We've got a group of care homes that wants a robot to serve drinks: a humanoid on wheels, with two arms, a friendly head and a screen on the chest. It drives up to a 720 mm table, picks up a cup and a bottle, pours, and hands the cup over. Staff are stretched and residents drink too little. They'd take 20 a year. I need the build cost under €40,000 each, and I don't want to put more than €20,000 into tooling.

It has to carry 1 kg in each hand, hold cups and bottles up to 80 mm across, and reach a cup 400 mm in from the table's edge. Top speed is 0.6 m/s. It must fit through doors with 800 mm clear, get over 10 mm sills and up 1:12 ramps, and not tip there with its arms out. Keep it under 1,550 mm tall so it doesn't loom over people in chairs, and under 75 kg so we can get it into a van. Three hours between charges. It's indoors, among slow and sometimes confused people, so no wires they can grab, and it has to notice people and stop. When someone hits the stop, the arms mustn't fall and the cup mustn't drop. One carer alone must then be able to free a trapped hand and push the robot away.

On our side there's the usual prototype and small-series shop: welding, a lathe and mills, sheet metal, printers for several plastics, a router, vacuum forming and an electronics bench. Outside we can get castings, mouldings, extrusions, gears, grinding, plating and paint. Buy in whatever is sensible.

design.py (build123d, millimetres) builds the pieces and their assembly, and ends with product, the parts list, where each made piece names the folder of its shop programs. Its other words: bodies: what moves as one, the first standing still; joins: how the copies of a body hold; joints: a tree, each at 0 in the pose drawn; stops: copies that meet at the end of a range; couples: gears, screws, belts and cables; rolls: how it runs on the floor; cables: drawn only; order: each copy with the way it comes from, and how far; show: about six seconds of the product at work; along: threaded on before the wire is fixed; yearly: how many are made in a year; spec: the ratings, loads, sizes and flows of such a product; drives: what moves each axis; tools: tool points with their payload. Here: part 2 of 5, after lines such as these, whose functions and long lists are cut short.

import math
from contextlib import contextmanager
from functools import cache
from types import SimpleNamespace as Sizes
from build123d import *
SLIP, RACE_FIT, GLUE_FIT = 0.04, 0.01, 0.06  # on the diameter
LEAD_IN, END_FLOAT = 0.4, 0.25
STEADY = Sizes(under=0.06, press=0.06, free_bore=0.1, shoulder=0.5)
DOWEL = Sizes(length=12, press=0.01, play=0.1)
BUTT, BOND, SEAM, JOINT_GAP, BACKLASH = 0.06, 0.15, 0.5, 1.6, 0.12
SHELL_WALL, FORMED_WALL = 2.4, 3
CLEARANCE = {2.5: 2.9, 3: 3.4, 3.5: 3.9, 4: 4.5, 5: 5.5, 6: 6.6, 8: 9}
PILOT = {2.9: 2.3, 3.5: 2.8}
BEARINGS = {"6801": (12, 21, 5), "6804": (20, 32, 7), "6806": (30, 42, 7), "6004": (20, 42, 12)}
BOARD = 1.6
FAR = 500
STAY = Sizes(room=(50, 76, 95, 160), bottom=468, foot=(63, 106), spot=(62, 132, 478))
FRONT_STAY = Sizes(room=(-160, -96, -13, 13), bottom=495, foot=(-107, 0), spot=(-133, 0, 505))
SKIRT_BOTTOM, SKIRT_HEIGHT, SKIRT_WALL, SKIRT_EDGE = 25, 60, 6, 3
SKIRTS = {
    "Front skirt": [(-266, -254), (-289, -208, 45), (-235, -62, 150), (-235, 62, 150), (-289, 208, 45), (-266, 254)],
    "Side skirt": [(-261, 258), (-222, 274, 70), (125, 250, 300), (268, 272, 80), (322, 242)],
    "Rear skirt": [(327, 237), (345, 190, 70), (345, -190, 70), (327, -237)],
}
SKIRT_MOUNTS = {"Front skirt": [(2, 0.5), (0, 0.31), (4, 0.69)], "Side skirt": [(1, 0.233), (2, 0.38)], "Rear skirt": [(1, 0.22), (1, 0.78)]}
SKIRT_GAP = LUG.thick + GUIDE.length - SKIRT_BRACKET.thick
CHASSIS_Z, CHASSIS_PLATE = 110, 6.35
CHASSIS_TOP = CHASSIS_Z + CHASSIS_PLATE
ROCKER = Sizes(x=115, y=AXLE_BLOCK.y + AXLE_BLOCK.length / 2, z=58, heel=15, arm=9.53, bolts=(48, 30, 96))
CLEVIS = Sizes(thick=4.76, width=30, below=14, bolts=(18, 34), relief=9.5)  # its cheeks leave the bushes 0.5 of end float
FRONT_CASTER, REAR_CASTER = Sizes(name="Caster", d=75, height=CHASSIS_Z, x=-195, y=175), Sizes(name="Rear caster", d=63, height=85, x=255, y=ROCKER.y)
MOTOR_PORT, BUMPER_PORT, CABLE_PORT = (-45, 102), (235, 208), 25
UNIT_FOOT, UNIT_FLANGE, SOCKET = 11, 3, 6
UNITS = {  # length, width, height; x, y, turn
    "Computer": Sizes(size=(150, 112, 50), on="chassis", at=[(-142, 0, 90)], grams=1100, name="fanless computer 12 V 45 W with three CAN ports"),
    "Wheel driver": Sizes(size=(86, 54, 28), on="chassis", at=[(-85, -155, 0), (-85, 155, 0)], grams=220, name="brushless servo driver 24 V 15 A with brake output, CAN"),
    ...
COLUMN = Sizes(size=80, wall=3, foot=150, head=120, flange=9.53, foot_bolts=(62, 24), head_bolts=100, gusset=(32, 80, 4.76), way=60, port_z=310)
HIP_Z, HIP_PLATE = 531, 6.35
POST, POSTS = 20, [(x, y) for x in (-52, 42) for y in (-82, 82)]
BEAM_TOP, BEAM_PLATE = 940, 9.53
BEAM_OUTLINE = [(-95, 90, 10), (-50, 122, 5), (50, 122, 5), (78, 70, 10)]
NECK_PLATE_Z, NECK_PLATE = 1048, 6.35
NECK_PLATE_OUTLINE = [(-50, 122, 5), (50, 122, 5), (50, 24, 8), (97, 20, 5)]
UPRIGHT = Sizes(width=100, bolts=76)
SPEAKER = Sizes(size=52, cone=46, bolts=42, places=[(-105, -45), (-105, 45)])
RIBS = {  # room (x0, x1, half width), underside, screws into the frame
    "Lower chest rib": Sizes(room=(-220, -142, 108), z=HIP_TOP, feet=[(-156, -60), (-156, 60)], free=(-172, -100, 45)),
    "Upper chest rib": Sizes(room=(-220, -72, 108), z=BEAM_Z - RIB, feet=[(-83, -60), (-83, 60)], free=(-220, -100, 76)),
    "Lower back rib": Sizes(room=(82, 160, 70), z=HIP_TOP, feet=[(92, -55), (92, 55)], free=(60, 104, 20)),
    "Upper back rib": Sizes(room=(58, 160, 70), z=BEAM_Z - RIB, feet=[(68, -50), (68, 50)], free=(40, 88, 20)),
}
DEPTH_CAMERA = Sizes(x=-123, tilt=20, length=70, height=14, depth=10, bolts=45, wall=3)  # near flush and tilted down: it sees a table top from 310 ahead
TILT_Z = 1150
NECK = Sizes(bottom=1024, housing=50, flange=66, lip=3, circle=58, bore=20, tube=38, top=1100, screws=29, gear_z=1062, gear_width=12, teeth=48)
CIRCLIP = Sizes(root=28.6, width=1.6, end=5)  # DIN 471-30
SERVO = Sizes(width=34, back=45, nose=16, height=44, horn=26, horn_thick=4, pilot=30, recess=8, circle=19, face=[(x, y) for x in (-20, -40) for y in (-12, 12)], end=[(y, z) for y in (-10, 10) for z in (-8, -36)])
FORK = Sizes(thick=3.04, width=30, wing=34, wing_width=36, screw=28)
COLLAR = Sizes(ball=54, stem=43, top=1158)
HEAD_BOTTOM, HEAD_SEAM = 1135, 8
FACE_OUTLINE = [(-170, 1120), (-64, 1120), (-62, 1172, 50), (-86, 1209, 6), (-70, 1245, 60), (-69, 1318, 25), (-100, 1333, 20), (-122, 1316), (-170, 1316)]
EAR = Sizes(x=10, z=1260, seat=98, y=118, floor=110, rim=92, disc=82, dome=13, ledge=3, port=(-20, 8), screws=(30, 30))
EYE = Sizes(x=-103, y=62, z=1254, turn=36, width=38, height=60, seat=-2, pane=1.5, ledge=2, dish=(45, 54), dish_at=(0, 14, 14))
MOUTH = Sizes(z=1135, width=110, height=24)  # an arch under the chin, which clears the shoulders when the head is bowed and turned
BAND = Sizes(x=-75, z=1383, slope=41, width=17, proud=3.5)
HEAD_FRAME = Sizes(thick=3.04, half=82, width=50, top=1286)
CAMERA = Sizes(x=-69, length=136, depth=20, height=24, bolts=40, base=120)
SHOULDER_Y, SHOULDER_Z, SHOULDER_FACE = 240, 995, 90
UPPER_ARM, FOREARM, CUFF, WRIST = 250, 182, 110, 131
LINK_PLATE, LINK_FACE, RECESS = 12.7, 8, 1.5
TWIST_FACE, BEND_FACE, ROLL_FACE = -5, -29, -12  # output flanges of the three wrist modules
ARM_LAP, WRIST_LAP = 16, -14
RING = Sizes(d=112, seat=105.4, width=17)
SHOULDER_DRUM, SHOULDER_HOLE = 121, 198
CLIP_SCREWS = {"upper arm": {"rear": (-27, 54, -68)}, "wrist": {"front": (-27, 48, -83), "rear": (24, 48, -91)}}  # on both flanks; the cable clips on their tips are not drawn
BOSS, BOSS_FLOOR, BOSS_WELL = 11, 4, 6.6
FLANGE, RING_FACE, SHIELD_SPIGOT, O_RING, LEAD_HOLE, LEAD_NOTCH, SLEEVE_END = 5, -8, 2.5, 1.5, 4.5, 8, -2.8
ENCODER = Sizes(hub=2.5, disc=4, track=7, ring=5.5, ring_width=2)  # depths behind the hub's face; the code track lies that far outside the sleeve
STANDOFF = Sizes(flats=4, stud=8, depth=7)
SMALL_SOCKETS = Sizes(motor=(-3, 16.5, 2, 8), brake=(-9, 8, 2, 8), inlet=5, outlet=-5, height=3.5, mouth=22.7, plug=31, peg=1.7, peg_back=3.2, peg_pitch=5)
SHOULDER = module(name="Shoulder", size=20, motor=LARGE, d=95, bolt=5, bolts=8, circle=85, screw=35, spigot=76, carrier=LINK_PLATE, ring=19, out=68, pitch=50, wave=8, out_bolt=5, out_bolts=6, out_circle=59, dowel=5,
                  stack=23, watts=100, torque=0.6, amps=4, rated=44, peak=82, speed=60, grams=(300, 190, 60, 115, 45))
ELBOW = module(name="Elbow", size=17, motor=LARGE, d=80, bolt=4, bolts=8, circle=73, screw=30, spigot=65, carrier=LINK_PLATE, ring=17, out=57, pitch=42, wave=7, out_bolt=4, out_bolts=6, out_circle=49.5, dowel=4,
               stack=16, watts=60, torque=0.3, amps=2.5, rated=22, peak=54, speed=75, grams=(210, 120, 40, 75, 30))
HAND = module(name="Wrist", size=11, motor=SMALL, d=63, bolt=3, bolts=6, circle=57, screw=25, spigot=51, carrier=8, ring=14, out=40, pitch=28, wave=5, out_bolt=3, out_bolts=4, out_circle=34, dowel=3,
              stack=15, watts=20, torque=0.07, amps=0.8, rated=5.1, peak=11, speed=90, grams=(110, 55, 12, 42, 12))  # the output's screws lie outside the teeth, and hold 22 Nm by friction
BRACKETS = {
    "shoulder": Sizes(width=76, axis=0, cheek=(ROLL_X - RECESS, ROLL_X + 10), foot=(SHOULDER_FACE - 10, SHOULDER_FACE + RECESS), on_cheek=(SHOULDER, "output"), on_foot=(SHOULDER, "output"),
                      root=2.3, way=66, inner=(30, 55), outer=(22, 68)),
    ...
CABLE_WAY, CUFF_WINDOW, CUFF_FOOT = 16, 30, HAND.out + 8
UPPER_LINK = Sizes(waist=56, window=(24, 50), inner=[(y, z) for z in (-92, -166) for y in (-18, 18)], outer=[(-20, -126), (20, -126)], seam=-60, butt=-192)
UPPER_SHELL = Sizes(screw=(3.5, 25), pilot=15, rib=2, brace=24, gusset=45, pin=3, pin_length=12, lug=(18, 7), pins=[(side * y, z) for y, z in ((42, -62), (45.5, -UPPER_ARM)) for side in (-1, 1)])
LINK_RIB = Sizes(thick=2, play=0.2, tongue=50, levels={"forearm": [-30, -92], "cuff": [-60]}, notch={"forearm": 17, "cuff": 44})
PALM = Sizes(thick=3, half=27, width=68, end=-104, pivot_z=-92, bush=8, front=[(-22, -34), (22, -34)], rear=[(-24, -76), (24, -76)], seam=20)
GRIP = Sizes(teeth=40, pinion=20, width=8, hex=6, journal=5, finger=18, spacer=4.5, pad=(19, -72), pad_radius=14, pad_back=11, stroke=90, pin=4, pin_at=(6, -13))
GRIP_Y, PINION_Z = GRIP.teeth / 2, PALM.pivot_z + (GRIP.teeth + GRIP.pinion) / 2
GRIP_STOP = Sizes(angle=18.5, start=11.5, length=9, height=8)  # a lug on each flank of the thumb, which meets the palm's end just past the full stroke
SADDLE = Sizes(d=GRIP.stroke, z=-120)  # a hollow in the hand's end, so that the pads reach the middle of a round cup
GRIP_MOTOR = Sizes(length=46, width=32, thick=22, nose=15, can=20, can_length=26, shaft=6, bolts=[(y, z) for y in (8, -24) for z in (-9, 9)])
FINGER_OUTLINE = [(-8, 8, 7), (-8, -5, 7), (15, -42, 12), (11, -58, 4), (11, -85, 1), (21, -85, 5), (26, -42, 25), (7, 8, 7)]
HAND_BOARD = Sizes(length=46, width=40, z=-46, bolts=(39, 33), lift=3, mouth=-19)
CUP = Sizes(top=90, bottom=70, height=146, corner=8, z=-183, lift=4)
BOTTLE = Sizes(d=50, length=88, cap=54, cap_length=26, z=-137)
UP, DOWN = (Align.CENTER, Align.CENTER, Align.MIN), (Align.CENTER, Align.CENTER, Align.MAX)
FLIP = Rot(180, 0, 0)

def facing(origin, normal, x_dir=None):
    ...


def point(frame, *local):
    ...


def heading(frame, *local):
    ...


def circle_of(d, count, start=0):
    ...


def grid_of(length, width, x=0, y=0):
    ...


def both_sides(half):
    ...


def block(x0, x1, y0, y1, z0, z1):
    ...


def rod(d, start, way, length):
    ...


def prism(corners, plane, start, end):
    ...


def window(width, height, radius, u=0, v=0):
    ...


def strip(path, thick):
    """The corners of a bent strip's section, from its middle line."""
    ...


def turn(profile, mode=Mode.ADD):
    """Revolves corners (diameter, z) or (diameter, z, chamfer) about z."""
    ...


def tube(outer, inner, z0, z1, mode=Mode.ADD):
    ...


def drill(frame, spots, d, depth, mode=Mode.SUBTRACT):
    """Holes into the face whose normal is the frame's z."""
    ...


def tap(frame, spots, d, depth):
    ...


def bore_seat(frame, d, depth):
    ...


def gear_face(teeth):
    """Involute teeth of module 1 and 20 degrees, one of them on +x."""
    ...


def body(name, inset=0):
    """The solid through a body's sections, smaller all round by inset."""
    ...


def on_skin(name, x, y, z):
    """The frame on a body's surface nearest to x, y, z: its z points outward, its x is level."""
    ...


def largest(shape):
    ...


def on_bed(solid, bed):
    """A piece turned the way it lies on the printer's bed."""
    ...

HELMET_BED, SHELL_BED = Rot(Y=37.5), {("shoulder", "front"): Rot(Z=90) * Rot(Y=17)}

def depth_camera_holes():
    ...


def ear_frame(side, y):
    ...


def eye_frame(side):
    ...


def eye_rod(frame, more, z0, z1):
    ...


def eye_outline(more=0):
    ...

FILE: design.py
@cache
def head_shell():
    with BuildPart() as shell:
        add(body("head"))
        add([rod(EAR.seat, (EAR.x, side * EAR.y, EAR.z), (0, -side, 0), 24) for side in (-1, 1)])
        add(block(-FAR, FAR, -FAR, FAR, 0, HEAD_BOTTOM), mode=Mode.SUBTRACT)
        with BuildPart(mode=Mode.SUBTRACT):
            add(body("head", SHELL_WALL))
            for side in (-1, 1):
                drill(ear_frame(side, EAR.y), [(0, 0)], EAR.seat - 1, EAR.y - EAR.floor + SHELL_WALL)
                drill(ear_frame(side, EAR.y), grid_of(*EAR.screws), BOSS + 1, EAR.y - HEAD_FRAME.half)
                drill(ear_frame(side, EAR.floor), [(EAR.port[0], 0)], BOSS - 2, 12)
        drill(Pos(Z=TILT_Z - 10), [(0, 0)], 2 * COLLAR.ball + 2, 30)
        for side in (-1, 1):
            drill(ear_frame(side, EAR.y), [(0, 0)], EAR.rim + SEAM, EAR.y - EAR.floor)
            drill(ear_frame(side, EAR.y), grid_of(*EAR.screws), BOSS_WELL + 0.4, EAR.y - HEAD_FRAME.half - BOSS_FLOOR)
            drill(ear_frame(side, EAR.y), grid_of(*EAR.screws), 3.6, EAR.y - HEAD_FRAME.half)
            drill(ear_frame(side, EAR.floor), [(EAR.port[0], 0)], PILOT[2.9], 10.5)
    return shell.part


@cache
def helmet_half(half):
    with BuildPart() as helmet:
        add(head_shell())
        add(block(*((HEAD_SEAM - SEAM / 2, FAR) if half == "front" else (-FAR, HEAD_SEAM + SEAM / 2)), -FAR, FAR, 0, 4 * FAR), mode=Mode.SUBTRACT)
        if half == "front":
            add(prism(FACE_OUTLINE, Plane.XZ, -FAR, FAR), mode=Mode.SUBTRACT)
        add(block(-FAR, FAR, -FAR, BUTT / 2, 0, 4 * FAR), mode=Mode.SUBTRACT)
    return largest(helmet.part)


def make_helmet(half, side):
    """Left and right are printed apart and bonded"""
    return on_bed(helmet_half(half) if side > 0 else helmet_half(half).mirror(Plane.XZ), HELMET_BED)


def make_face_mask():
    with BuildPart() as face:
        add(head_shell())
        add(prism([(x - BOND, z - BOND, *r) for x, z, *r in FACE_OUTLINE], Plane.XZ, -FAR, FAR), mode=Mode.INTERSECT)
        for frame in (eye_frame(-1), eye_frame(1)):
            add(eye_rod(frame, 12, EYE.seat - EYE.pane - 1, 18) & body("head", 1))
            add(prism(eye_outline(BOND), Plane(frame), -12, EYE.seat), mode=Mode.SUBTRACT)
            add(eye_rod(frame, 0, EYE.seat, EYE.seat + 1), mode=Mode.SUBTRACT)
            for place, radii in ((Pos(Z=EYE.seat + 1), (EYE.width / 2, EYE.height / 2)), (Pos(*EYE.dish_at), EYE.dish)):
                with BuildSketch(frame * place):
                    Ellipse(*radii)
            loft(mode=Mode.SUBTRACT)
        with BuildSketch(Plane.YZ), Locations((0, MOUTH.z)):
            Ellipse(MOUTH.width / 2, MOUTH.height / 2)
        extrude(amount=-FAR, mode=Mode.SUBTRACT)
    return face.part


def make_eye():
    """A flat pane of cast acrylic, which bends none of the camera's rays."""
    with BuildPart() as eye:
        add(prism(eye_outline(), Plane.XY, 0, EYE.pane))
    return eye.part


def make_ear_rim():
    high = EAR.y - EAR.floor + 2
    with BuildPart() as rim:
        turn([(EAR.disc - 8, 0), (EAR.rim, 0, LEAD_IN), (EAR.rim, high, 1.5), (EAR.disc + 0.3, high, LEAD_IN), (EAR.disc + 0.3, EAR.ledge), (EAR.disc - 8, EAR.ledge)])
    return rim.part


def make_ear_disc():
    r, edge = EAR.disc / 2, 7
    with BuildPart() as disc:
        with BuildSketch(Plane.XZ):
            with BuildLine():
                Polyline((r, edge), (r, 0), (r - SHELL_WALL, 0), (r - SHELL_WALL, edge - 2))
                TangentArc((0, EAR.dome - SHELL_WALL), (r - SHELL_WALL, edge - 2), tangent=(1, 0))
                Line((0, EAR.dome - SHELL_WALL), (0, EAR.dome))
                TangentArc((0, EAR.dome), (r, edge), tangent=(1, 0))
            make_face()
        revolve(axis=Axis.Z)
        add(rod(EAR.port[1] + 4, (EAR.port[0], 0, -EAR.ledge), (0, 0, 1), EAR.ledge + EAR.dome - 2.7))
        drill(Pos(Z=EAR.dome), [(EAR.port[0], 0)], EAR.port[1], EAR.dome + EAR.ledge - BOSS_FLOOR)
        drill(Pos(Z=EAR.dome), [(EAR.port[0], 0)], CLEARANCE[3], EAR.dome + EAR.ledge)
    return disc.part


def make_head_band():
    slope = math.radians(BAND.slope)
    plane = Plane((BAND.x, 0, BAND.z), x_dir=(0, 1, 0), z_dir=(math.sin(slope), 0, math.cos(slope)))
    with BuildPart() as band:
        add(prism(window(FAR, FAR, 1), plane, -BAND.width / 2, BAND.width / 2))
        add(block(HEAD_SEAM - SEAM, FAR, -FAR, FAR, 0, 4 * FAR), mode=Mode.SUBTRACT)
        add(rod(EAR.seat + 1, (EAR.x, -FAR, EAR.z), (0, 1, 0), 2 * FAR), mode=Mode.SUBTRACT)
        add(body("head", -BAND.proud), mode=Mode.INTERSECT)
        add(body("head", -BOND), mode=Mode.SUBTRACT)
    return band.part


def make_neck_collar():
    """A ball round the tilt axis, so that the helmet's gap stays even."""
    floor = NECK.top + FORK.thick - TILT_Z
    with BuildPart() as collar:
        for less, mode in ((0, Mode.ADD), (SHELL_WALL, Mode.SUBTRACT)):
            with BuildPart(mode=mode):
                Sphere(COLLAR.ball - less)
                Cylinder(COLLAR.stem - less, COLLAR.ball, align=DOWN)
                split(bisect_by=Plane.XY.offset(floor + less))
        split(bisect_by=Plane.XY.offset(COLLAR.top - TILT_Z), keep=Keep.BOTTOM)
        add(prism(window(SERVO.width + 8, 68, 6), Plane.XY, floor, floor + SHELL_WALL), mode=Mode.SUBTRACT)
        drill(Pos(), [(-FORK.screw, 0), (FORK.screw, 0)], CLEARANCE[3], COLLAR.ball)
    return collar.part


# ================================================================ arm shells
def lap(z, toward, side, x, apex, slope, more=0):
    """The room that a link leaves for its neighbour at a half-lap joint: on one side of the plane x, as far as a roof of that slope."""
    apex, eave = apex + more, apex + more + 150 * math.tan(math.radians(slope))
    roof = [(-150, -150), (150, -150), (150, eave), *([(0, apex)] if slope else []), (-150, eave)]
    return prism([(y, z + toward * v) for y, v in roof], Plane.YZ, x - side * (JOINT_GAP / 2 + more), side * 200)


LAPS = {  # axis, way to the link's body, neighbour's side, lap plane, roof's apex and slope; bore for the reducer
    "shoulder": [((0, 1, -1, ARM_LAP, 60, 10), SHOULDER)],
    "upper arm": [((0, -1, 1, ARM_LAP, 62, 25), SHOULDER), ((-UPPER_ARM, 1, 1, ARM_LAP, 59.5, 20), ELBOW)],
    "forearm": [((0, -1, -1, ARM_LAP, 59.5, 20), ELBOW)],
    "cuff": [((-CUFF, 1, -1, WRIST_LAP, 51, 0), HAND)],
    "wrist": [((0, -1, 1, WRIST_LAP, 51, 0), HAND)],
}
LINK_ENDS = {"shoulder": (-FAR, SHOULDER_DRUM), "upper arm": (-FAR, FAR), "forearm": (-FOREARM + JOINT_GAP / 2, FAR), "cuff": (-FAR, -JOINT_GAP / 2), "wrist": (-WRIST + JOINT_GAP / 2, FAR), "hand": (-FAR, -JOINT_GAP / 2)}


def across(x, side):
    """The face at x that looks to that side; its u is the link's y times side, and its v the link's z."""
    return facing((x, 0, 0), (side, 0, 0), (0, side, 0))


def shell_fixings(link):
    """Side, face and places of the blind bosses of the half that goes on first, and of the screw wells of the other."""
    if link == "hand":
        face = PALM.half + PALM.thick
        return [], [(-1, -face, PALM.front), (1, face, PALM.rear)]
    if link == "upper arm":
        return [(1, LINK_FACE, UPPER_LINK.inner)], [(-1, LINK_FACE - LINK_PLATE, UPPER_LINK.outer)]
    b, side = BRACKETS[link], LAPS[link][0][0][2]
    pair = lambda y, z: [(-y, z), (y, z)]
    return [(side, b.cheek[side > 0], pair(*b.inner))], [(-side, b.cheek[side < 0], pair(*b.outer))]


def clip_screws(link, *halves):
    return [on_skin(link, x, side * y, z) * Pos(Z=-2) for half, (x, y, z) in CLIP_SCREWS.get(link, {}).items() if half in halves for side in (-1, 1)]


def upper_arm_ribs():
    """A bulkhead through each pair of the rear bosses, a brace from each boss to the nearer lap's roof, and the lugs for the dowels in the seam"""
    u, seam = UPPER_SHELL, UPPER_LINK.seam
    bulkheads = [block(LINK_FACE + 1, FAR, -FAR, FAR, z - u.rib / 2, z + u.rib / 2) for _, z in UPPER_LINK.inner[::2]]
    braces = [block(ARM_LAP - 2, FAR, y - u.rib / 2, y + u.rib / 2, z, z + math.copysign(u.brace, z + UPPER_ARM / 2)) for y, z in UPPER_LINK.inner]
    lugs = [block(seam - u.lug[0] / 2, seam + u.lug[0] / 2, y - math.copysign(u.lug[1] / 2, y), math.copysign(FAR, y), z - u.lug[1] / 2, z + u.lug[1] / 2) for y, z in u.pins]
    return bulkheads + braces + lugs


def upper_arm_gussets():
    """They brace the front half's two screw wells along the arm"""
    u, tip, root = UPPER_SHELL, LINK_FACE - LINK_PLATE - BOSS_FLOOR, UPPER_LINK.seam - 20
    side = lambda z, way: [(tip, z + way * (BOSS / 2 - 1)), (root, z + way * (BOSS / 2 - 1)), (root, z + way * u.gusset)]
    return [prism(side(z, way), Plane.XZ, y - u.rib / 2, y + u.rib / 2) & body("upper arm", SHELL_WALL / 2) for y, z in UPPER_LINK.outer for way in (-1, 1)]


def link_ribs(link):
    """Cross ribs that close round the bracket's foot and cheek, so that a hand which bears the arm bears on the metal"""
    b, r = BRACKETS[link], LINK_RIB
    width, foot, back = b.width + 2 * r.play, sum(b.foot) / 2, b.cheek[1] + r.play
    with BuildPart(mode=Mode.PRIVATE) as ribs:
        for z in r.levels[link] + [foot] * (link == "forearm"):
            with BuildSketch(Plane((back, 0, z))):
                Rectangle(FAR, FAR)
                Rectangle(FAR, width, align=(Align.MAX, Align.CENTER), mode=Mode.SUBTRACT)
                if z != foot:
                    SlotOverall(2 * r.notch[link], CABLE_WAY, mode=Mode.SUBTRACT)
        extrude(amount=r.thick / 2, both=True)
        add(front_room(link, r.thick), mode=Mode.SUBTRACT)
        with BuildSketch(Plane.XY.offset(foot)):
            if link == "forearm":
                Rectangle(FAR, r.tongue, align=(Align.MAX, Align.CENTER))
                Circle(width / 2, mode=Mode.SUBTRACT)
            else:
                Rectangle(FAR, FAR)
                Rectangle(CUFF_FOOT + 2 * r.play, width, mode=Mode.SUBTRACT)
        extrude(amount=r.thick / 2, both=True)
    return ribs.part


@cache
def link_shell(link):
    blind, wells = shell_fixings(link)
    laps = LAPS.get(link, [])
    hollows = lambda more: [lap(*sizes, more) for sizes, _ in laps] or [rod(SADDLE.d + 2 * more, (-100, 0, SADDLE.z - SADDLE.d / 2), (1, 0, 0), 200)]
    with BuildPart() as shell:
        add(body(link))
        add(block(-FAR, FAR, -FAR, FAR, *LINK_ENDS[link]), mode=Mode.INTERSECT)
        for hollow in hollows(0):
            add(hollow, mode=Mode.SUBTRACT)
        with BuildPart(mode=Mode.SUBTRACT):
            add(body(link, SHELL_WALL))
            for hollow in hollows(SHELL_WALL):
                add(hollow, mode=Mode.SUBTRACT)
            for side, x, spots in blind + wells:
                drill(across(x, -side), spots, BOSS, 120)
            for seat in clip_screws(link, "front", "rear"):
                drill(seat * Pos(Z=2), [(0, 0)], BOSS - 2, 8)
            if link == "upper arm":
                add(upper_arm_ribs(), mode=Mode.SUBTRACT)
            elif link in LINK_RIB.levels:
                add(link_ribs(link), mode=Mode.SUBTRACT)
        for seat in clip_screws(link, "front", "rear"):
            drill(seat * Pos(Z=4), [(0, 0)], BOSS_WELL, 4)
            drill(seat, [(0, 0)], PILOT[2.9], 7)
        for (z, _, side, x, *_), m in laps:
            drill(across(x, side), [(0, z)], m.d + 4, JOINT_GAP / 2 + SHELL_WALL)
        for side, x, spots in blind:
            if link == "upper arm":
                drill(across(x, -side), spots, PILOT[UPPER_SHELL.screw[0]], UPPER_SHELL.pilot)
                drill(across(UPPER_LINK.seam + (UPPER_SHELL.pin_length + SEAM) / 2, 1), UPPER_SHELL.pins, UPPER_SHELL.pin + 0.1, UPPER_SHELL.pin_length + SEAM)
            else:
                drill(across(x, -side), spots, PILOT[2.9], 11 if link != "cuff" and link != "wrist" else 9.5)
        for side, x, spots in wells:
            drill(across(x, -side), spots, 3.6, BOSS_FLOOR)
            drill(across(x + side * BOSS_FLOOR, -side), spots, BOSS_WELL, 120)
        if link == "hand":
            tube(RING.d + 4, RING.seat, -JOINT_GAP / 2 - RING.width, 0, Mode.SUBTRACT)
            for side in (-1, 1):
                add(prism(window(GRIP.width + 2 * GRIP.finger + 6, 100, 8, 0, PALM.end - 51), Plane.XZ, side * 15, side * 80), mode=Mode.SUBTRACT)
    return shell.part


def front_room(link, more):
    """All that lies before the seam between a link's two halves; the blind bosses stay with the wall that they stand on."""
    past = JOINT_GAP / 2 + SHELL_WALL + 1
    seams = {"shoulder": ARM_LAP + past, "upper arm": UPPER_LINK.seam, "cuff": WRIST_LAP + past, "wrist": WRIST_LAP - past, "hand": PALM.seam}
    with BuildPart(mode=Mode.PRIVATE) as room:
        if link == "forearm":
            add([lap(*LAPS[link][0][0], SHELL_WALL + 1 + more), prism([(-FAR, 0), (-66 + more, 0), (-33 + more, -200), (-FAR, -200)], Plane.XZ, -140, 140)])
            add(block(-FAR, 0, -LINK_RIB.tongue / 2 - 1, LINK_RIB.tongue / 2 + 1, *BRACKETS[link].foot))
        else:
            add(block(-FAR, seams[link] + more, -FAR, FAR, -FAR, FAR))
        for side, x, spots in sum(shell_fixings(link), []):
            drill(across(x - side, -side), spots, BOSS + 1, 70, Mode.ADD if side < 0 else Mode.SUBTRACT)
    return room.part


@cache
def make_link_shell(link, half):
    with BuildPart() as shell:
        add(link_shell(link))
        if half == "front":
            add(front_room(link, -SEAM / 2), mode=Mode.INTERSECT)
            if link == "upper arm":
                add(upper_arm_gussets())
        else:
            add(front_room(link, SEAM / 2), mode=Mode.SUBTRACT)
    return on_bed(shell.solid(), SHELL_BED[link, half]) if (link, half) in SHELL_BED else shell.part


def make_upper_arm_shell(half, way):
    """The shell above the elbow's lap, or the elbow cover that is bonded to it below"""
    with BuildPart() as shell:
        add(make_link_shell("upper arm", half))
        add(block(-FAR, FAR, -FAR, FAR, UPPER_LINK.butt + way * BUTT / 2, way * FAR), mode=Mode.INTERSECT)
    return shell.part


def make_hand_ring(half):
    """It parts where the hand's shells do, and comes off with them."""
    with BuildPart() as ring:
        turn([(RING.seat + 2 * BOND, 0), (RING.d, 0, 1), (RING.d, RING.width, 1), (RING.seat + 2 * BOND, RING.width, LEAD_IN)])
        add(front_room("hand", SEAM / 2 * (-1 if half == "front" else 1)), mode=Mode.INTERSECT if half == "front" else Mode.SUBTRACT)
    return ring.part


# ================================================================ joint modules
def mount_holes(m):
    return circle_of(m.circle, m.bolts, 180 / m.bolts)


def output_holes(m):
    return circle_of(m.out_circle, m.out_bolts, 180 / m.out_bolts)


def dowel_hole(m):
    return [(m.out_circle / 2, 0)]


def keeper_holes(m):
    return circle_of(m.circle, 2)


def shield_holes(motor):
    return circle_of(motor.circle, 4, 45)


def brake_holes(motor):
    return circle_of(motor.brake.circle, 3, 60)


def lead_notch(motor):
    """The driver board goes on over the leads of motor and brake with their plugs fitted."""
    return window(motor.body / 2, LEAD_NOTCH, 1.5, LEAD_HOLE / 2 - motor.leads - motor.body / 4)


def make_housing(m):
    mo, c, pilot, race = m.motor, LEAD_IN, m.out + 2 - SLIP, m.motor.race[1] - RACE_FIT
    with BuildPart() as housing:
        turn([(mo.race[1] - 3, m.ring_back + 1.8), (pilot, m.ring_back + 1.8, 0.3), (pilot, m.ring_back), (m.d, m.ring_back, c), (m.d, m.mount, c), (m.spigot - SLIP, m.mount),
              (m.spigot - SLIP, m.mount - 6, 0.3), (mo.body, m.mount - 6), (mo.body, m.end, c), (mo.stator, m.end, c), (mo.stator, m.stator_front), (mo.stator - 4, m.stator_front),
              (mo.stator - 4, m.front_race), (race, m.front_race, c), (race, m.front_race + mo.race[2]), (mo.race[1] - 3, m.front_race + mo.race[2])])
        drill(Pos(Z=m.ring_back), mount_holes(m), CLEARANCE[m.bolt], FLANGE)
        drill(Pos(Z=m.ring_back), keeper_holes(m), 3, FLANGE)
        tap(Pos(Z=m.end) * FLIP, shield_holes(mo), 2.5, 9)
    return housing.part


def make_rotor_shaft(m):
    """Quenched and tempered; all its seats are ground."""
    mo, c, way = m.motor, 0.3, m.motor.bore - STEADY.shoulder
    seat, race, hub, tail = mo.seat + mo.press, mo.race[0] + RACE_FIT, mo.hub - GLUE_FIT, mo.tail - GLUE_FIT
    tip, rear_race, end = RING_FACE + 1, m.end + SHIELD_SPIGOT, m.encoder - ENCODER.hub
    with BuildPart() as shaft:
        turn([(way, tip), (seat, tip, c), (seat, tip - m.wave), (race, tip - m.wave, c), (race, m.front_race), (hub, m.front_race), (hub, m.front_race - 1), (mo.hub + 3, m.front_race - 1),
              (mo.hub + 3, m.stator_front), (hub, m.stator_front), (hub, rear_race, c), (race, rear_race), (race, m.shield_back, c), (tail, m.shield_back), (tail, end, c),
              (mo.bore, end, c), (mo.bore, end + mo.steady), (way, end + mo.steady)])
    return shaft.part


def make_end_shield(mo):
    """Four steel standoffs clamp its rim to the housing, and carry the driver board."""
    c, floor = LEAD_IN, SHIELD_SPIGOT - mo.race[2] - END_FLOAT  # the rear bearing floats
    brake_seat = [(mo.stator, -mo.rim), (mo.stator, -mo.shield, c)] if mo.shield > mo.rim else []
    with BuildPart() as shield:
        turn([(mo.race[1], SHIELD_SPIGOT, c), (mo.stator - SLIP, SHIELD_SPIGOT, c), (mo.stator - SLIP, 0), (mo.body, 0, c), (mo.body, -mo.rim, c), *brake_seat, (mo.race[1] - 3, -mo.shield),
              (mo.race[1] - 3, floor), (mo.race[1], floor)])
        drill(Pos(), shield_holes(mo), CLEARANCE[2.5], mo.rim)
        drill(Pos(Z=SHIELD_SPIGOT), [(mo.leads, 0)], LEAD_HOLE, 12)
        drill(Pos(Z=SHIELD_SPIGOT), brake_holes(mo), 2.5, 12)
    return shield.part


def make_standoff(mo):
    with BuildPart() as standoff:
        add(prism(hexagon(STANDOFF.flats), Plane.XY, 0, mo.standoff))
        turn([(0, 0), (2.5, 0), (2.5, -STANDOFF.stud, 0.3), (0, -STANDOFF.stud)])
        drill(Pos(Z=mo.standoff), [(0, 0)], 2.5, STANDOFF.depth)
    return standoff.part


def make_output_flange(m):
    with BuildPart() as flange:
        turn([(20, 0, LEAD_IN), (m.out - SLIP, 0, LEAD_IN), (m.out - SLIP, -FLANGE), (m.pitch - SLIP, -FLANGE), (m.pitch - SLIP, -FLANGE - 1.2, 0.3), (m.motor.sleeve, -FLANGE - 1.2, 0.3),
              (m.motor.sleeve, SLEEVE_END), (m.motor.sleeve - 2, SLEEVE_END), (m.motor.sleeve - 2, -2), (20, -2)])
        drill(Pos(), output_holes(m), CLEARANCE[m.out_bolt], FLANGE)
        drill(Pos(), dowel_hole(m), m.dowel - DOWEL.press, FLANGE)
    return flange.part


def make_wire_sleeve(m):
    """Fine-turned and hard anodised. It stands on a shoulder in the output flange, and its far end runs in a plain bearing in the rotor shaft."""
    journal, bore, end = m.motor.sleeve - STEADY.under, m.motor.sleeve - 2, m.encoder - ENCODER.ring
    with BuildPart() as sleeve:
        turn([(bore, end), (journal, end, 0.3), (journal, SLEEVE_END, 0.3), (bore, SLEEVE_END)])
    return sleeve.part


def make_sleeve_bearing(mo):
    """Drawn as sold, before pressing closes its bore. It also shuts the reducer's grease off from brake and encoders."""
    bore, outside = mo.sleeve + STEADY.free_bore, mo.bore + STEADY.press
    with BuildPart() as steady:
        turn([(bore, 0), (outside, 0), (outside, mo.steady, 0.3), (bore, mo.steady)])
    return steady.part


def make_cable_bush(m):
    """Lines the wire sleeve from the flange's face to the back of the board."""
    with BuildPart() as bush:
        tube(m.motor.sleeve - 2.1, m.motor.sleeve - 3, m.board - BOARD, 0)
    return bush.part


def make_encoder_cover(mo):
    """A dust cover that slips over the standoffs and carries no load."""
    with BuildPart() as cover:
        with BuildSketch():
            Circle(mo.body / 2)
            Circle(mo.body / 2 - 1.6, mode=Mode.SUBTRACT)
            with Locations(*shield_holes(mo)):
                Circle(STANDOFF.flats / 2 + 1.2)
                Circle(STANDOFF.flats / 2 + 0.4, mode=Mode.SUBTRACT)
        extrude(amount=mo.standoff - 0.1)
    return cover.part


def peg_holes(x, y, pitch):
    """The one or two holes that take a socket's pegs."""
    return sorted({(x, y + side * pitch / 2) for side in (-1, 1)})


def make_driver_board(mo):
    s = mo.sockets
    with BuildPart() as board:
        tube(mo.body, mo.sleeve - 1, 0, BOARD)
        add(prism(lead_notch(mo), Plane.XY, 0, BOARD), mode=Mode.SUBTRACT)
        drill(Pos(Z=BOARD), shield_holes(mo), 2.7, BOARD)
        for y in (s.inlet, s.outlet):
            drill(Pos(Z=BOARD), peg_holes(s.mouth - s.peg_back, y, s.peg_pitch), s.peg, BOARD)
    return board.part


def roller_track(m, more):
    z = (RING_FACE + m.ring_back) / 2
    return [(m.out + more, z + 2.5), (m.out + 5 + more, z), (m.out + more, z - 2.5)]


def make_flexspline(m):
    """The reducer's fixed part: the hat-shaped flexspline on the outer ring of the crossed roller bearing."""
    z = m.ring_back
    with BuildPart() as spline:
        turn([(m.d, RING_FACE, LEAD_IN), (m.out + 6, RING_FACE), (m.out + 6, RING_FACE - 3), (m.out + 0.1, RING_FACE - 3), *roller_track(m, 0.1), (m.out + 0.1, z + 2.7), (m.pitch - 0.2, z + 2.7),
              (m.pitch - 0.2, RING_FACE + 1), (m.pitch - 1.4, RING_FACE + 1), (m.pitch - 1.4, z + 2.1), (m.out + 2, z + 2.1), (m.out + 2, z + 1.2), (m.out + 6, z + 1.2), (m.out + 6, z), (m.d, z)])
        drill(Pos(Z=RING_FACE), mount_holes(m), CLEARANCE[m.bolt], m.ring)
        drill(Pos(Z=RING_FACE), keeper_holes(m), CLEARANCE[3], m.ring)
        drill(Pos(Z=RING_FACE), keeper_holes(m), 7.5, m.ring - 8)
    return spline.part


def make_circular_spline(m):
    """The reducer's output, on the inner ring of the crossed roller bearing. It is ordered with a clearance hole for the flange's dowel."""
    with BuildPart() as spline:
        turn([(m.pitch, -FLANGE), (m.out, -FLANGE), *roller_track(m, 0), (m.out, m.ring_back + 3.2), (m.pitch, m.ring_back + 3.2)])
        drill(Pos(Z=-FLANGE), output_holes(m), m.out_bolt, 12)
        drill(Pos(Z=-FLANGE), dowel_hole(m), m.dowel + DOWEL.play, 4)
    return spline.part


def make_wave_generator(m):
    with BuildPart() as generator:
        tube(m.pitch - 1.5, m.motor.seat, RING_FACE + 1 - m.wave, RING_FACE + 1)
    return generator.part


def make_lip_seal(m):
    with BuildPart() as seal:
        turn([(m.out + 6, 0), (m.out + 1, 0), (m.out, -2), (m.out + 1, -2.4), (m.out + 2.4, -1), (m.out + 4.4, -1), (m.out + 4.4, -3), (m.out + 6, -3)])
    return seal.part


def make_o_ring(m):
    with BuildPart() as ring:
        Torus((m.out + 2 + O_RING) / 2, O_RING / 2)
    return ring.part


def make_stator(m):
    with BuildPart() as stator:
        tube(m.motor.stator - GLUE_FIT, m.motor.rotor + 1, m.stator_back, m.stator_front)
    return stator.part


def make_rotor(m):
    with BuildPart() as rotor:
        tube(m.motor.rotor, m.motor.hub, m.stator_back + 2, m.stator_front)
    return rotor.part


def make_brake(mo):
    b = mo.brake
    with BuildPart() as brake:
        tube(b.d, mo.seat + 6, -b.length, 0)
        tube(b.disc + 1, 0, -4.1, -1.9, Mode.SUBTRACT)
        drill(Pos(), brake_holes(mo), CLEARANCE[2.5], b.length)
        add(prism(window(3 * LEAD_HOLE, LEAD_HOLE, 2, mo.leads + LEAD_HOLE), Plane.XY, -b.length, 0), mode=Mode.SUBTRACT)
    return brake.part


def make_brake_disc(mo):
    with BuildPart() as disc:
        tube(mo.seat + 5, mo.tail, -mo.brake.length - 0.5, 0)
        tube(mo.brake.disc, mo.tail, -4, -2)
    return disc.part


def make_motor_encoder(mo):
    """An optical code disc: it has no field to disturb the output's magnet ring, and that ring's field doesn't disturb it."""
    e = ENCODER
    track = mo.sleeve + 2 * e.track
    with BuildPart() as disc:
        turn([(mo.tail, 0), (track - 2, 0), (track - 2, 1 - e.disc), (track + 3, 1 - e.disc), (track + 3, -e.disc), (track - 4, -e.disc), (track - 4, -e.hub), (mo.tail, -e.hub)])
    return disc.part


def make_output_encoder(mo):
    with BuildPart() as ring:
        tube(mo.sleeve + 7, mo.sleeve, -ENCODER.ring, ENCODER.ring_width - ENCODER.ring)
    return ring.part

# ================================================================ arm links
def module_seat(m, kind, frame, thick):
    """Cuts the seat of a module's housing or output flange into the face that the frame lies on."""
    outer, deep = (m.spigot, thick) if kind == "housing" else (m.out, RECESS)
    bore_seat(frame, outer, deep)
    if kind == "housing":
        drill(frame, mount_holes(m), m.bolt, thick)
    else:
        drill(frame, output_holes(m), CLEARANCE[m.out_bolt], thick)
        drill(frame, dowel_hole(m), m.dowel + DOWEL.play, thick)
        drill(frame, [(0, 0)], CABLE_WAY, thick)


def make_bracket(link):
    b = BRACKETS[link]
    r, way = b.width / 2, 1 if b.foot[0] > b.axis else -1
    sole, instep = b.foot[::-way]
    (_, _, inner), (_, _, outer) = (fixings[0] for fixings in shell_fixings(link))
    seat_side = 1 if link == "wrist" else -1
    with BuildPart() as bracket:
        with BuildSketch(Plane.YZ.offset(b.cheek[0])):
            with Locations((0, b.axis)):
                Circle(r)
            with Locations((0, (b.axis + sole) / 2)):
                Rectangle(b.width, abs(sole - b.axis))
        extrude(amount=b.cheek[1] - b.cheek[0])
        with BuildSketch(Plane.XY.offset(b.foot[0])):
            if link == "cuff":
                Rectangle(CUFF_FOOT, b.width)
            else:
                heel = max(b.cheek, key=abs)
                Circle(r)
                with Locations((heel / 2, 0)):
                    Rectangle(abs(heel), b.width)
        extrude(amount=b.foot[1] - b.foot[0])
        fillet([e for e in bracket.edges().filter_by(Axis.Y) if abs(e.center().Z - instep) < 0.01 and min(abs(e.center().X - x) for x in b.cheek) < 0.01], b.root)
        module_seat(*b.on_cheek, facing((b.cheek[seat_side > 0], 0, b.axis), (seat_side, 0, 0), (0, 0, 1)), b.cheek[1] - b.cheek[0])
        module_seat(*b.on_foot, facing((0, 0, sole), (0, 0, way), (1, 0, 0)), b.foot[1] - b.foot[0] + b.root)
        face = across(b.cheek[1], 1)
        if b.way:
            drill(face, [(0, b.way)], CABLE_WAY, b.cheek[1] - b.cheek[0])
        else:
            drill(Pos(Z=sole), [(0, 0)], CABLE_WAY, CUFF_WINDOW)
        drill(face, inner, CLEARANCE[3], b.cheek[1] - b.cheek[0])
        drill(face, outer, 3, b.cheek[1] - b.cheek[0])
    return bracket.part


def make_upper_arm_link():
    """Lies with the shoulder at the origin and the elbow toward -x."""
    with BuildPart() as link:
        with BuildSketch() as plan:
            Circle(SHOULDER.d / 2 + 1)
            with Locations((-UPPER_ARM, 0)):
                Circle(ELBOW.d / 2 + 1)
            with Locations((-UPPER_ARM / 2, 0)):
                Rectangle(UPPER_ARM, UPPER_LINK.waist)
            fillet([v for v in plan.vertices() if abs(abs(v.Y) - UPPER_LINK.waist / 2) < 0.01], 30)
            with Locations((UPPER_LINK.outer[0][1], 0)):
                SlotOverall(UPPER_LINK.window[1], UPPER_LINK.window[0], mode=Mode.SUBTRACT)
        extrude(amount=-LINK_PLATE)
        module_seat(SHOULDER, "housing", Pos(), LINK_PLATE)
        module_seat(ELBOW, "housing", Pos(-UPPER_ARM, 0), LINK_PLATE)
        drill(Pos(), [(z, y) for y, z in UPPER_LINK.inner], CLEARANCE[3.5], LINK_PLATE)
        drill(Pos(), [(z, y) for y, z in UPPER_LINK.outer], 3, LINK_PLATE)
    return link.part


# ================================================================ hand
def palm_path():
    x, z, r = PALM.half + PALM.thick / 2, ROLL_FACE - PALM.thick / 2, 1.5 * PALM.thick
    return [(-x, PALM.end), (-x, z, r), (x, z, r), (x, PALM.end)]


def hand_board_holes():
    return grid_of(*HAND_BOARD.bolts)[::3]


def hand_board_frame(lift):
    return across(PALM.half + PALM.thick + lift, 1) * Pos(0, HAND_BOARD.z)


def make_palm():
    """Its base fits the wrist module's output flange"""
    face = PALM.half + PALM.thick
    with BuildPart() as palm:
        add(prism(strip(palm_path(), PALM.thick), Plane.XZ, -PALM.width / 2, PALM.width / 2))
        drill(Pos(Z=ROLL_FACE), output_holes(HAND), CLEARANCE[HAND.out_bolt], PALM.thick)
        drill(Pos(Z=ROLL_FACE), dowel_hole(HAND), HAND.dowel + DOWEL.play, PALM.thick)
        drill(Pos(Z=ROLL_FACE), [(0, 0)], CABLE_WAY, PALM.thick)
        drill(across(face, 1), [(-GRIP_Y, PALM.pivot_z), (GRIP_Y, PALM.pivot_z)], PALM.bush, 2 * face)
        drill(across(face, 1), PALM.rear, 3, PALM.thick)
        drill(hand_board_frame(0), hand_board_holes(), 2.5, PALM.thick)
        drill(across(-PALM.half, 1), PALM.front, 3, PALM.thick)
        drill(across(-PALM.half, 1) * Pos(GRIP_Y, PINION_Z), GRIP_MOTOR.bolts, CLEARANCE[3], PALM.thick)
    return palm.part


def hexagon(across_flats):
    return circle_of(across_flats / math.cos(math.pi / 6), 6)


def make_finger_shaft():
    shoulder, end = PALM.half - 0.2, PALM.half + PALM.thick + 1
    with BuildPart() as shaft:
        add(prism(hexagon(GRIP.hex), Plane.XY, -shoulder, shoulder))
        turn([(0, -end), (GRIP.journal - SLIP, -end, 0.3), (GRIP.journal - SLIP, end, 0.3), (0, end)])
    return shaft.part


def make_finger(thumb=False):
    """A finger turns about z; the thumb is two fingers bridged beyond the gear."""
    inner, outer = GRIP.width / 2 + 0.1, GRIP.width / 2 + GRIP.finger
    stop, end, face = GRIP_STOP, PALM.end - PALM.pivot_z, PALM.half + PALM.thick
    with BuildPart() as finger:
        if thumb:
            add(prism(FINGER_OUTLINE, Plane.XY, -outer, outer))
            fillet(finger.edges().group_by(Axis.Z)[0] + finger.edges().group_by(Axis.Z)[-1], 0.8)
            add(Rot(Z=-stop.angle) * block(stop.start, stop.start + stop.length, end - stop.height, end, -face, face))
            Cylinder(GRIP.teeth / 2 + 4, 2 * inner, mode=Mode.SUBTRACT)
        else:
            add(prism(FINGER_OUTLINE, Plane.XY, -(outer - inner) / 2, (outer - inner) / 2))
            fillet(finger.edges().group_by(Axis.Z)[0] + finger.edges().group_by(Axis.Z)[-1], 0.8)
        add(prism(hexagon(GRIP.hex + 0.1), Plane.XY, -outer, outer), mode=Mode.SUBTRACT)
        drill(Pos(Z=outer), [GRIP.pin_at], GRIP.pin + 0.1, 2 * outer)
    return finger.part


def make_finger_pad():
    with BuildPart() as pad:
        with BuildSketch():
            with Locations(GRIP.pad):
                Circle(GRIP.pad_radius)
            split(bisect_by=Plane.YZ.offset(GRIP.pad_back), keep=Keep.BOTTOM)
        extrude(amount=GRIP.finger - 2)
    return pad.part


def make_finger_gear():
    """Its teeth stand a quarter pitch off the hexagon, so that two of them mesh face to face."""
    with BuildPart() as gear:
        extrude(Rot(Z=90 / GRIP.teeth) * gear_face(GRIP.teeth), GRIP.width / 2, both=True)
        add(prism(hexagon(GRIP.hex + 0.05), Plane.XY, -GRIP.width, GRIP.width), mode=Mode.SUBTRACT)
        drill(Pos(Z=GRIP.width / 2), both_sides([GRIP.pin_at]), GRIP.pin, GRIP.width)
    return gear.part


def make_grip_pinion():
    half = GRIP.width / 2
    with BuildPart() as pinion:
        extrude(Rot(Z=90 / GRIP.pinion) * gear_face(GRIP.pinion), half, both=True)
        turn([(0, half), (15, half), (15, half + 7, LEAD_IN), (0, half + 7)])
        drill(Pos(Z=half + 7), [(0, 0)], GRIP_MOTOR.shaft, 20)
        drill(facing((7.5, 0, half + 3.5), (1, 0, 0)), [(0, 0)], 4, 7.5)
    return pinion.part


def make_grip_motor():
    g = GRIP_MOTOR
    with BuildPart() as motor:
        add(prism(window(g.length, g.width, 3, g.nose - g.length / 2), Plane.XY, 0, g.thick))
        add(rod(g.can, (g.nose - g.length, 5, g.thick / 2), (-1, 0, 0), g.can_length))
        drill(Pos(Z=6), g.bolts, 3, 6)
        drill(Pos(Z=g.thick), [(0, 0)], g.shaft + 0.04, g.thick - 2)
        tube(12.1, 0, 7.95, 14.05, Mode.SUBTRACT)
    return motor.part


def make_grip_motor_shaft():
    g = GRIP_MOTOR
    with BuildPart() as shaft:
        turn([(0, 3), (g.shaft - 0.02, 3), (g.shaft - 0.02, 8), (12, 8), (12, 14), (g.shaft - 0.02, 14), (g.shaft - 0.02, g.thick + 16, LEAD_IN), (0, g.thick + 16)])
        add(block(g.shaft / 2 - 0.5, 9, -9, 9, g.thick + 2, FAR), mode=Mode.SUBTRACT)
    return shaft.part


def make_finger_bush():
    with BuildPart() as bush:
        turn([(GRIP.journal, 1), (11, 1), (11, 0), (PALM.bush + 0.02, 0), (PALM.bush + 0.02, -3, 0.3), (GRIP.journal, -3)])
    return bush.part


def make_hand_board():
    s = SMALL_SOCKETS
    with BuildPart() as board:
        Box(HAND_BOARD.length, HAND_BOARD.width, BOARD, align=UP)
        drill(Pos(Z=BOARD), hand_board_holes(), 2.7, BOARD)
        drill(Pos(Z=BOARD), peg_holes(HAND_BOARD.mouth + s.peg_back, 0, s.peg_pitch), s.peg, BOARD)
    return board.part


def make_cup():
    with BuildPart() as cup:
        for wall, mode in ((0, Mode.ADD), (1.5, Mode.SUBTRACT)):
            for z, size in ((wall - CUP.height / 2, CUP.bottom), (CUP.height / 2, CUP.top)):
                with BuildSketch(Plane.XY.offset(z)):
                    RectangleRounded(size - 2 * wall, size - 2 * wall, CUP.corner - wall)
            loft(mode=mode)
        with BuildSketch(Plane.XY.offset(CUP.height / 2)):
            RectangleRounded(CUP.top + 5, CUP.top + 5, CUP.corner + 2)
            RectangleRounded(CUP.top - 3, CUP.top - 3, CUP.corner - 1.5, mode=Mode.SUBTRACT)
        extrude(amount=3)
    return cup.part


def make_bottle():
    with BuildPart() as bottle:
        turn([(0, 0), (BOTTLE.d, 0, 4), (BOTTLE.d, -BOTTLE.length, 3), (40, -BOTTLE.length), (40, -BOTTLE.length - 18), (37, -BOTTLE.length - 18), (37, 4 - BOTTLE.length),
              (BOTTLE.d - 3, 6 - BOTTLE.length), (BOTTLE.d - 3, -2, 3), (0, -2)])
    return bottle.part


def make_bottle_cap():
    with BuildPart() as cap:
        turn([(40, 0), (BOTTLE.cap, 0, 1), (BOTTLE.cap, -BOTTLE.cap_length, 3), (8, -BOTTLE.cap_length), (8, -18), (40, -18)])
    return cap.part


# ================================================================ neck and head frame
NECK_SEAT = NECK_PLATE_Z + NECK_PLATE
NECK_RACE = NECK_SEAT + NECK.lip
SERVO_END = TILT_Z + SERVO.back


def make_neck_housing():
    """The outer rings of the two 6806 bearings slide into H7 bores, one on each side of the shoulder."""
    _, race, wide = BEARINGS["6806"]
    c, top, bottom = LEAD_IN, NECK.lip, NECK.bottom - NECK_SEAT
    with BuildPart() as housing:
        turn([(race, top, c), (NECK.flange, top, c), (NECK.flange, 0), (NECK.housing - SLIP, 0), (NECK.housing - SLIP, bottom, c), (race, bottom, c), (race, bottom + wide), (race - 3, bottom + wide), (race - 3, top - wide), (race, top - wide)])
        drill(Pos(Z=top), circle_of(NECK.circle, 4, 45), CLEARANCE[3], top)
    return housing.part


def make_neck_sleeve():
    """The hollow pan shaft with its gear; groove for a circlip DIN 471-30."""
    c, seat = LEAD_IN, BEARINGS["6806"][0] + RACE_FIT
    top, gear, clip = NECK.top - NECK_RACE, NECK.gear_z - NECK_RACE, NECK.bottom - END_FLOAT - NECK_RACE
    with BuildPart() as sleeve:
        extrude(Pos(Z=gear) * gear_face(NECK.teeth), NECK.gear_width, (0, 0, 1))
        turn([(0, top), (NECK.tube, top, c), (NECK.tube, gear + 1), (33, gear + 1), (33, 0), (seat, 0), (seat, clip - CIRCLIP.end, c), (0, clip - CIRCLIP.end)])
        tube(32, CIRCLIP.root, clip - CIRCLIP.width, clip, Mode.SUBTRACT)
        drill(Pos(Z=top), [(0, 0)], NECK.bore, FAR)
        tap(Pos(Z=top), circle_of(NECK.screws, 4, 45), 3, 9)
    return sleeve.part


def make_neck_pinion():
    high = NECK.gear_z + NECK.gear_width - NECK_PLATE_Z - SERVO.horn_thick
    with BuildPart() as pinion:
        extrude(Pos(Z=high) * Rot(Z=180 / NECK.teeth) * gear_face(NECK.teeth), NECK.gear_width, (0, 0, -1))
        Cylinder(SERVO.horn / 2, high, align=UP)
        drill(Pos(Z=high), circle_of(SERVO.circle, 4, 45), CLEARANCE[3], high)
        turn([(0, 0), (SERVO.recess - SLIP, 0), (SERVO.recess - SLIP, -2, LEAD_IN), (0, -2)])
    return pinion.part


def make_servo():
    s = SERVO
    with BuildPart() as case:
        add(prism(window(s.back + s.nose, s.width, 3, (s.nose - s.back) / 2), Plane.XY, -s.height, 0))
        drill(Pos(), [(0, 0)], 10.06, s.height)
        for z in (0, 0.1 - s.height):
            drill(Pos(Z=z), [(0, 0)], s.horn + 1, 0.1)
        turn([(s.horn + 1, 0), (s.pilot - SLIP, 0), (s.pilot - SLIP, 2, LEAD_IN), (s.horn + 1, 2)])
        drill(Pos(), s.face, 3, 6)
        drill(facing((-s.back + 6, 0, 0), (1, 0, 0), (0, 1, 0)), s.end, 3, 6)
    return case.part


def make_servo_horn():
    """Output horn and idler on one shaft."""
    s = SERVO
    with BuildPart() as horn:
        tube(10, 0, -s.height, 0)
        for z in (s.horn_thick, -s.height):
            tube(s.horn, 0, z - s.horn_thick, z)
            drill(Pos(Z=z), circle_of(s.circle, 4, 45), 3, s.horn_thick)
        drill(Pos(Z=s.horn_thick), [(0, 0)], s.recess, 2.5)
    return horn.part


def fork_path():
    x, z, r = SERVO.height / 2 + SERVO.horn_thick + FORK.thick / 2, FORK.thick / 2, 1.5 * FORK.thick
    top = TILT_Z - NECK.top + FORK.width / 2
    return [(-x, top), (-x, z, r), (x, z, r), (x, top)]


def make_neck_fork():
    """Built with the tilt axis along x."""
    axis = across(40, 1) * Pos(0, TILT_Z - NECK.top)
    with BuildPart() as fork:
        add(prism(strip(fork_path(), FORK.thick), Plane.XZ, -FORK.width / 2, FORK.width / 2))
        fillet(fork.edges().filter_by(Axis.X).group_by(Axis.Z)[-1], 10)
        add(prism(window(FORK.wing_width, 2 * FORK.wing, 6), Plane.XY, 0, FORK.thick))
        drill(axis, circle_of(SERVO.circle, 4, 45), CLEARANCE[3], 80)
        drill(Pos(Z=FORK.thick), circle_of(NECK.screws, 4, 45), CLEARANCE[3], FORK.thick)
        drill(Pos(Z=FORK.thick), [(0, 0)], NECK.bore - 2, FORK.thick)
        drill(Pos(Z=FORK.thick), [(0, -FORK.screw), (0, FORK.screw)], 3, FORK.thick)
    return fork.part


def servo_end_holes():
    return [(y, z + SERVO.height / 2) for y, z in SERVO.end]


def head_frame_path():
    h = HEAD_FRAME
    x, top = h.half - h.thick / 2, h.top - SERVO_END
    return [(-x, top), (-x, h.thick / 2, 1.5 * h.thick), (x, h.thick / 2, 1.5 * h.thick), (x, top)]


def microphone_holes():
    return [(-15, 50), (15, 50)]


def make_head_frame():
    """Built with the ears along x."""
    h = HEAD_FRAME
    with BuildPart() as frame:
        add(prism(strip(head_frame_path(), h.thick), Plane.XZ, -h.width / 2 - EAR.x, h.width / 2))
        drill(across(h.half, 1), grid_of(*EAR.screws, EAR.x, EAR.z - SERVO_END), 3, 2 * h.half)
        drill(Pos(Z=h.thick), [(y, x) for x, y in servo_end_holes()], CLEARANCE[3], h.thick)
        drill(Pos(Z=h.thick), [(y, x) for x, y in microphone_holes()], 3, h.thick)
    return frame.part


def camera_bracket_path():
    t = HEAD_FRAME.thick
    return [(18, t / 2), (CAMERA.x + t / 2, t / 2, 1.5 * t), (CAMERA.x + t / 2, EYE.z + 10 - SERVO_END - t)]


def make_camera_bracket():
    t = HEAD_FRAME.thick
    with BuildPart() as bracket:
        add(prism(strip(camera_bracket_path(), t), Plane.XZ, -28, 28))
        drill(Pos(Z=t), servo_end_holes(), CLEARANCE[3], t)
        drill(across(CAMERA.x + t, 1), [(side * CAMERA.bolts / 2, EYE.z - SERVO_END - t) for side in (-1, 1)], CLEARANCE[3], t)
    return bracket.part


def make_stereo_camera():
    c = CAMERA
    with BuildPart() as camera:
        add(prism(window(c.length, c.height, 8), Plane.XY, 0, c.depth))
        with Locations((-c.base / 2, 0, c.depth), (c.base / 2, 0, c.depth)):
            Cylinder(7, 5, align=UP)
        drill(Pos(Z=8), [(-c.bolts / 2, 0), (c.bolts / 2, 0)], 3, 8)
    return camera.part


def make_microphone():
    with BuildPart() as array:
        Box(40, 30, 3, align=UP)
        Box(20, 26, 9, align=UP)
        drill(Pos(Z=3), [(x, 0) for x, _ in microphone_holes()], CLEARANCE[3], 3)
    return array.part


def make_depth_camera():
    c = DEPTH_CAMERA
    with BuildPart() as camera:
        add(prism(window(c.length, c.height, 3), Plane.XY, 0, c.depth))
        drill(FLIP, depth_camera_holes(), 3, 6)
    return camera.part


# ================================================================ torso frame and column
UPRIGHT_Y = SHOULDER_Y - SHOULDER_FACE + SHOULDER.mount - LINK_PLATE / 2
UPRIGHT_HOLES = grid_of(UPRIGHT.bolts, 2 * UPRIGHT_Y)
COLUMN_BOLTS = [p for y in COLUMN.foot_bolts for p in grid_of(2 * COLUMN.foot_bolts[0], 2 * y)]  # two rows, between which the gearmotors rise
COLUMN_Z = CHASSIS_TOP + COLUMN.flange
COLUMN_LENGTH = HIP_Z - COLUMN.flange - COLUMN_Z


def make_shoulder_upright():
    """Lies with the shoulder's axis along z; x points up in the robot."""
    low, high = BEAM_TOP - SHOULDER_Z, NECK_PLATE_Z - SHOULDER_Z
    with BuildPart() as upright:
        add(block(low, high, -UPRIGHT.width / 2, UPRIGHT.width / 2, -LINK_PLATE, 0))
        module_seat(SHOULDER, "housing", Pos(), LINK_PLATE)
        for x, side in ((low, -1), (high, 1)):
            tap(across(x, side), [(-UPRIGHT.bolts / 2, -LINK_PLATE / 2), (UPRIGHT.bolts / 2, -LINK_PLATE / 2)], 6, 13)
    return upright.part


def make_shoulder_beam():
    top = Pos(Z=BEAM_PLATE)
    with BuildPart() as beam:
        add(prism(both_sides(BEAM_OUTLINE), Plane.XY, 0, BEAM_PLATE))
        add(prism(window(76, 120, 15, -5), Plane.XY, 0, BEAM_PLATE), mode=Mode.SUBTRACT)
        drill(top, POSTS + UPRIGHT_HOLES, CLEARANCE[6], BEAM_PLATE)
        drill(top, RIBS["Upper chest rib"].feet + RIBS["Upper back rib"].feet, 4, BEAM_PLATE)
    return beam.part


def pan_servo_frame():
    return Pos(NECK.teeth, 0, NECK_PLATE_Z) * Rot(Z=180)


def make_neck_plate():
    """The seats of the bearing housing and of the servo's pilot are bored in one set-up: they set the gears' centres."""
    top = Pos(Z=NECK_PLATE)
    with BuildPart() as plate:
        add(prism(both_sides(NECK_PLATE_OUTLINE), Plane.XY, 0, NECK_PLATE))
        drill(top, UPRIGHT_HOLES, CLEARANCE[6], NECK_PLATE)
        bore_seat(top, NECK.housing, NECK_PLATE)
        bore_seat(top * Pos(X=NECK.teeth), SERVO.pilot, NECK_PLATE)
        drill(top, [(0, -72), (0, 72)], 50, NECK_PLATE)
        drill(top, circle_of(NECK.circle, 4, 45), 3, NECK_PLATE)
        drill(top, [(NECK.teeth - x, y) for x, y in SERVO.face], CLEARANCE[3], NECK_PLATE)
    return plate.part


def make_post(d, length, thread):
    with BuildPart() as post:
        turn([(0, 0), (d, 0, LEAD_IN), (d, length, LEAD_IN), (0, length)])
        tap(Pos(Z=length), [(0, 0)], thread, 3 * thread)
        tap(FLIP, [(0, 0)], thread, 3 * thread)
    return post.part


def speaker_holes(x=0, y=0):
    return grid_of(SPEAKER.bolts, SPEAKER.bolts, x, y)[::3]


def make_hip_plate():
    """Its dark edge is the belt between torso and pedestal."""
    top = Pos(Z=HIP_PLATE)
    with BuildPart() as plate:
        add(prism(both_sides([(-181, 160, 112), (114, 168, 100)]), Plane.XY, 0, HIP_PLATE))
        drill(top, [(0, 0)], COLUMN.way, HIP_PLATE)
        drill(top, POSTS + grid_of(COLUMN.head_bolts, COLUMN.head_bolts), CLEARANCE[6], HIP_PLATE)
        drill(top, RIBS["Lower chest rib"].feet + RIBS["Lower back rib"].feet, 4, HIP_PLATE)
        drill(top, [*both_sides([STAY.foot]), FRONT_STAY.foot], CLEARANCE[4], HIP_PLATE)
        drill(top, SPEAKER.places, SPEAKER.cone - 2, HIP_PLATE)
        drill(top, [p for place in SPEAKER.places for p in speaker_holes(*place)], 3, HIP_PLATE)
    return plate.part


def make_column():
    with BuildPart() as column:
        with BuildSketch():
            Rectangle(COLUMN.size, COLUMN.size)
            Rectangle(COLUMN.size - 2 * COLUMN.wall, COLUMN.size - 2 * COLUMN.wall, mode=Mode.SUBTRACT)
        extrude(amount=COLUMN_LENGTH)
        for angle in (0, 90):
            drill(Rot(Z=angle) * across(COLUMN.size / 2, 1), [(0, COLUMN.port_z - COLUMN_Z)], CABLE_PORT, COLUMN.size)
    return column.part


def make_column_flange(size, bolts, d):
    with BuildPart() as flange:
        with BuildSketch():
            RectangleRounded(size, size, 8)
            Circle(COLUMN.way / 2, mode=Mode.SUBTRACT)
            with Locations(*bolts):
                Circle(CLEARANCE[d] / 2, mode=Mode.SUBTRACT)
        extrude(amount=COLUMN.flange)
    return flange.part


def make_gusset():
    foot, high, thick = COLUMN.gusset
    with BuildPart() as gusset:
        with BuildSketch():
            Polygon((7, 0), (foot, 0), (foot, 6), (6, high), (0, high), (0, 7), align=None)
        extrude(amount=thick)
    return gusset.part


# ================================================================ chassis and wheel drives
def skirt_mounts(name):
    """Frames under the chassis for a strip's brackets; x points outward."""
    path, frames = SKIRTS[name], []
    for k, share in SKIRT_MOUNTS[name]:
        a, b = Vector(*path[k][:2]), Vector(*path[k + 1][:2])
        spot, out = a + (b - a) * share, (b - a).cross(Vector(0, 0, 1)).normalized()
        out *= math.copysign(1, out.dot(spot))
        frames.append(facing(spot - out * (SKIRT_WALL / 2 + SKIRT_GAP) + Vector(0, 0, CHASSIS_Z), (0, 0, 1), out))
    return frames


def mirrored(frame):
    at, x = frame.position, heading(frame, 1, 0, 0)
    return facing((at.X, -at.Y, at.Z), (0, 0, 1), (x.X, -x.Y, 0))


SKIRT_SECTIONS = [("Front skirt", Pos(), skirt_mounts("Front skirt")), ("Rear skirt", Pos(), skirt_mounts("Rear skirt")),
                  ("Side skirt", FLIP, [mirrored(f) for f in skirt_mounts("Side skirt")]), ("Side skirt", Pos(), skirt_mounts("Side skirt"))]


def caster_frame(caster, side):
    """The front plates lie square to the toes' brackets."""
    out = heading(skirt_mounts("Front skirt")[-1], 1, 0, 0)
    return facing((caster.x, side * caster.y, caster.height), (0, 0, 1), (out.X, side * abs(out.Y), 0) if caster is FRONT_CASTER else (1, 0, 0))


def unit_feet(unit):
    return [(side * (unit.size[0] + UNIT_FOOT) / 2, 0) for side in (-1, 1)]


def unit_holes(carrier):
    return [tuple(point(Pos(x, y) * Rot(Z=a), *foot))[:2] for unit in UNITS.values() if unit.on == carrier for x, y, a in unit.at for foot in unit_feet(unit)]


def clevis_holes(side):
    return grid_of(*CLEVIS.bolts, ROCKER.x, side * ROCKER.y)
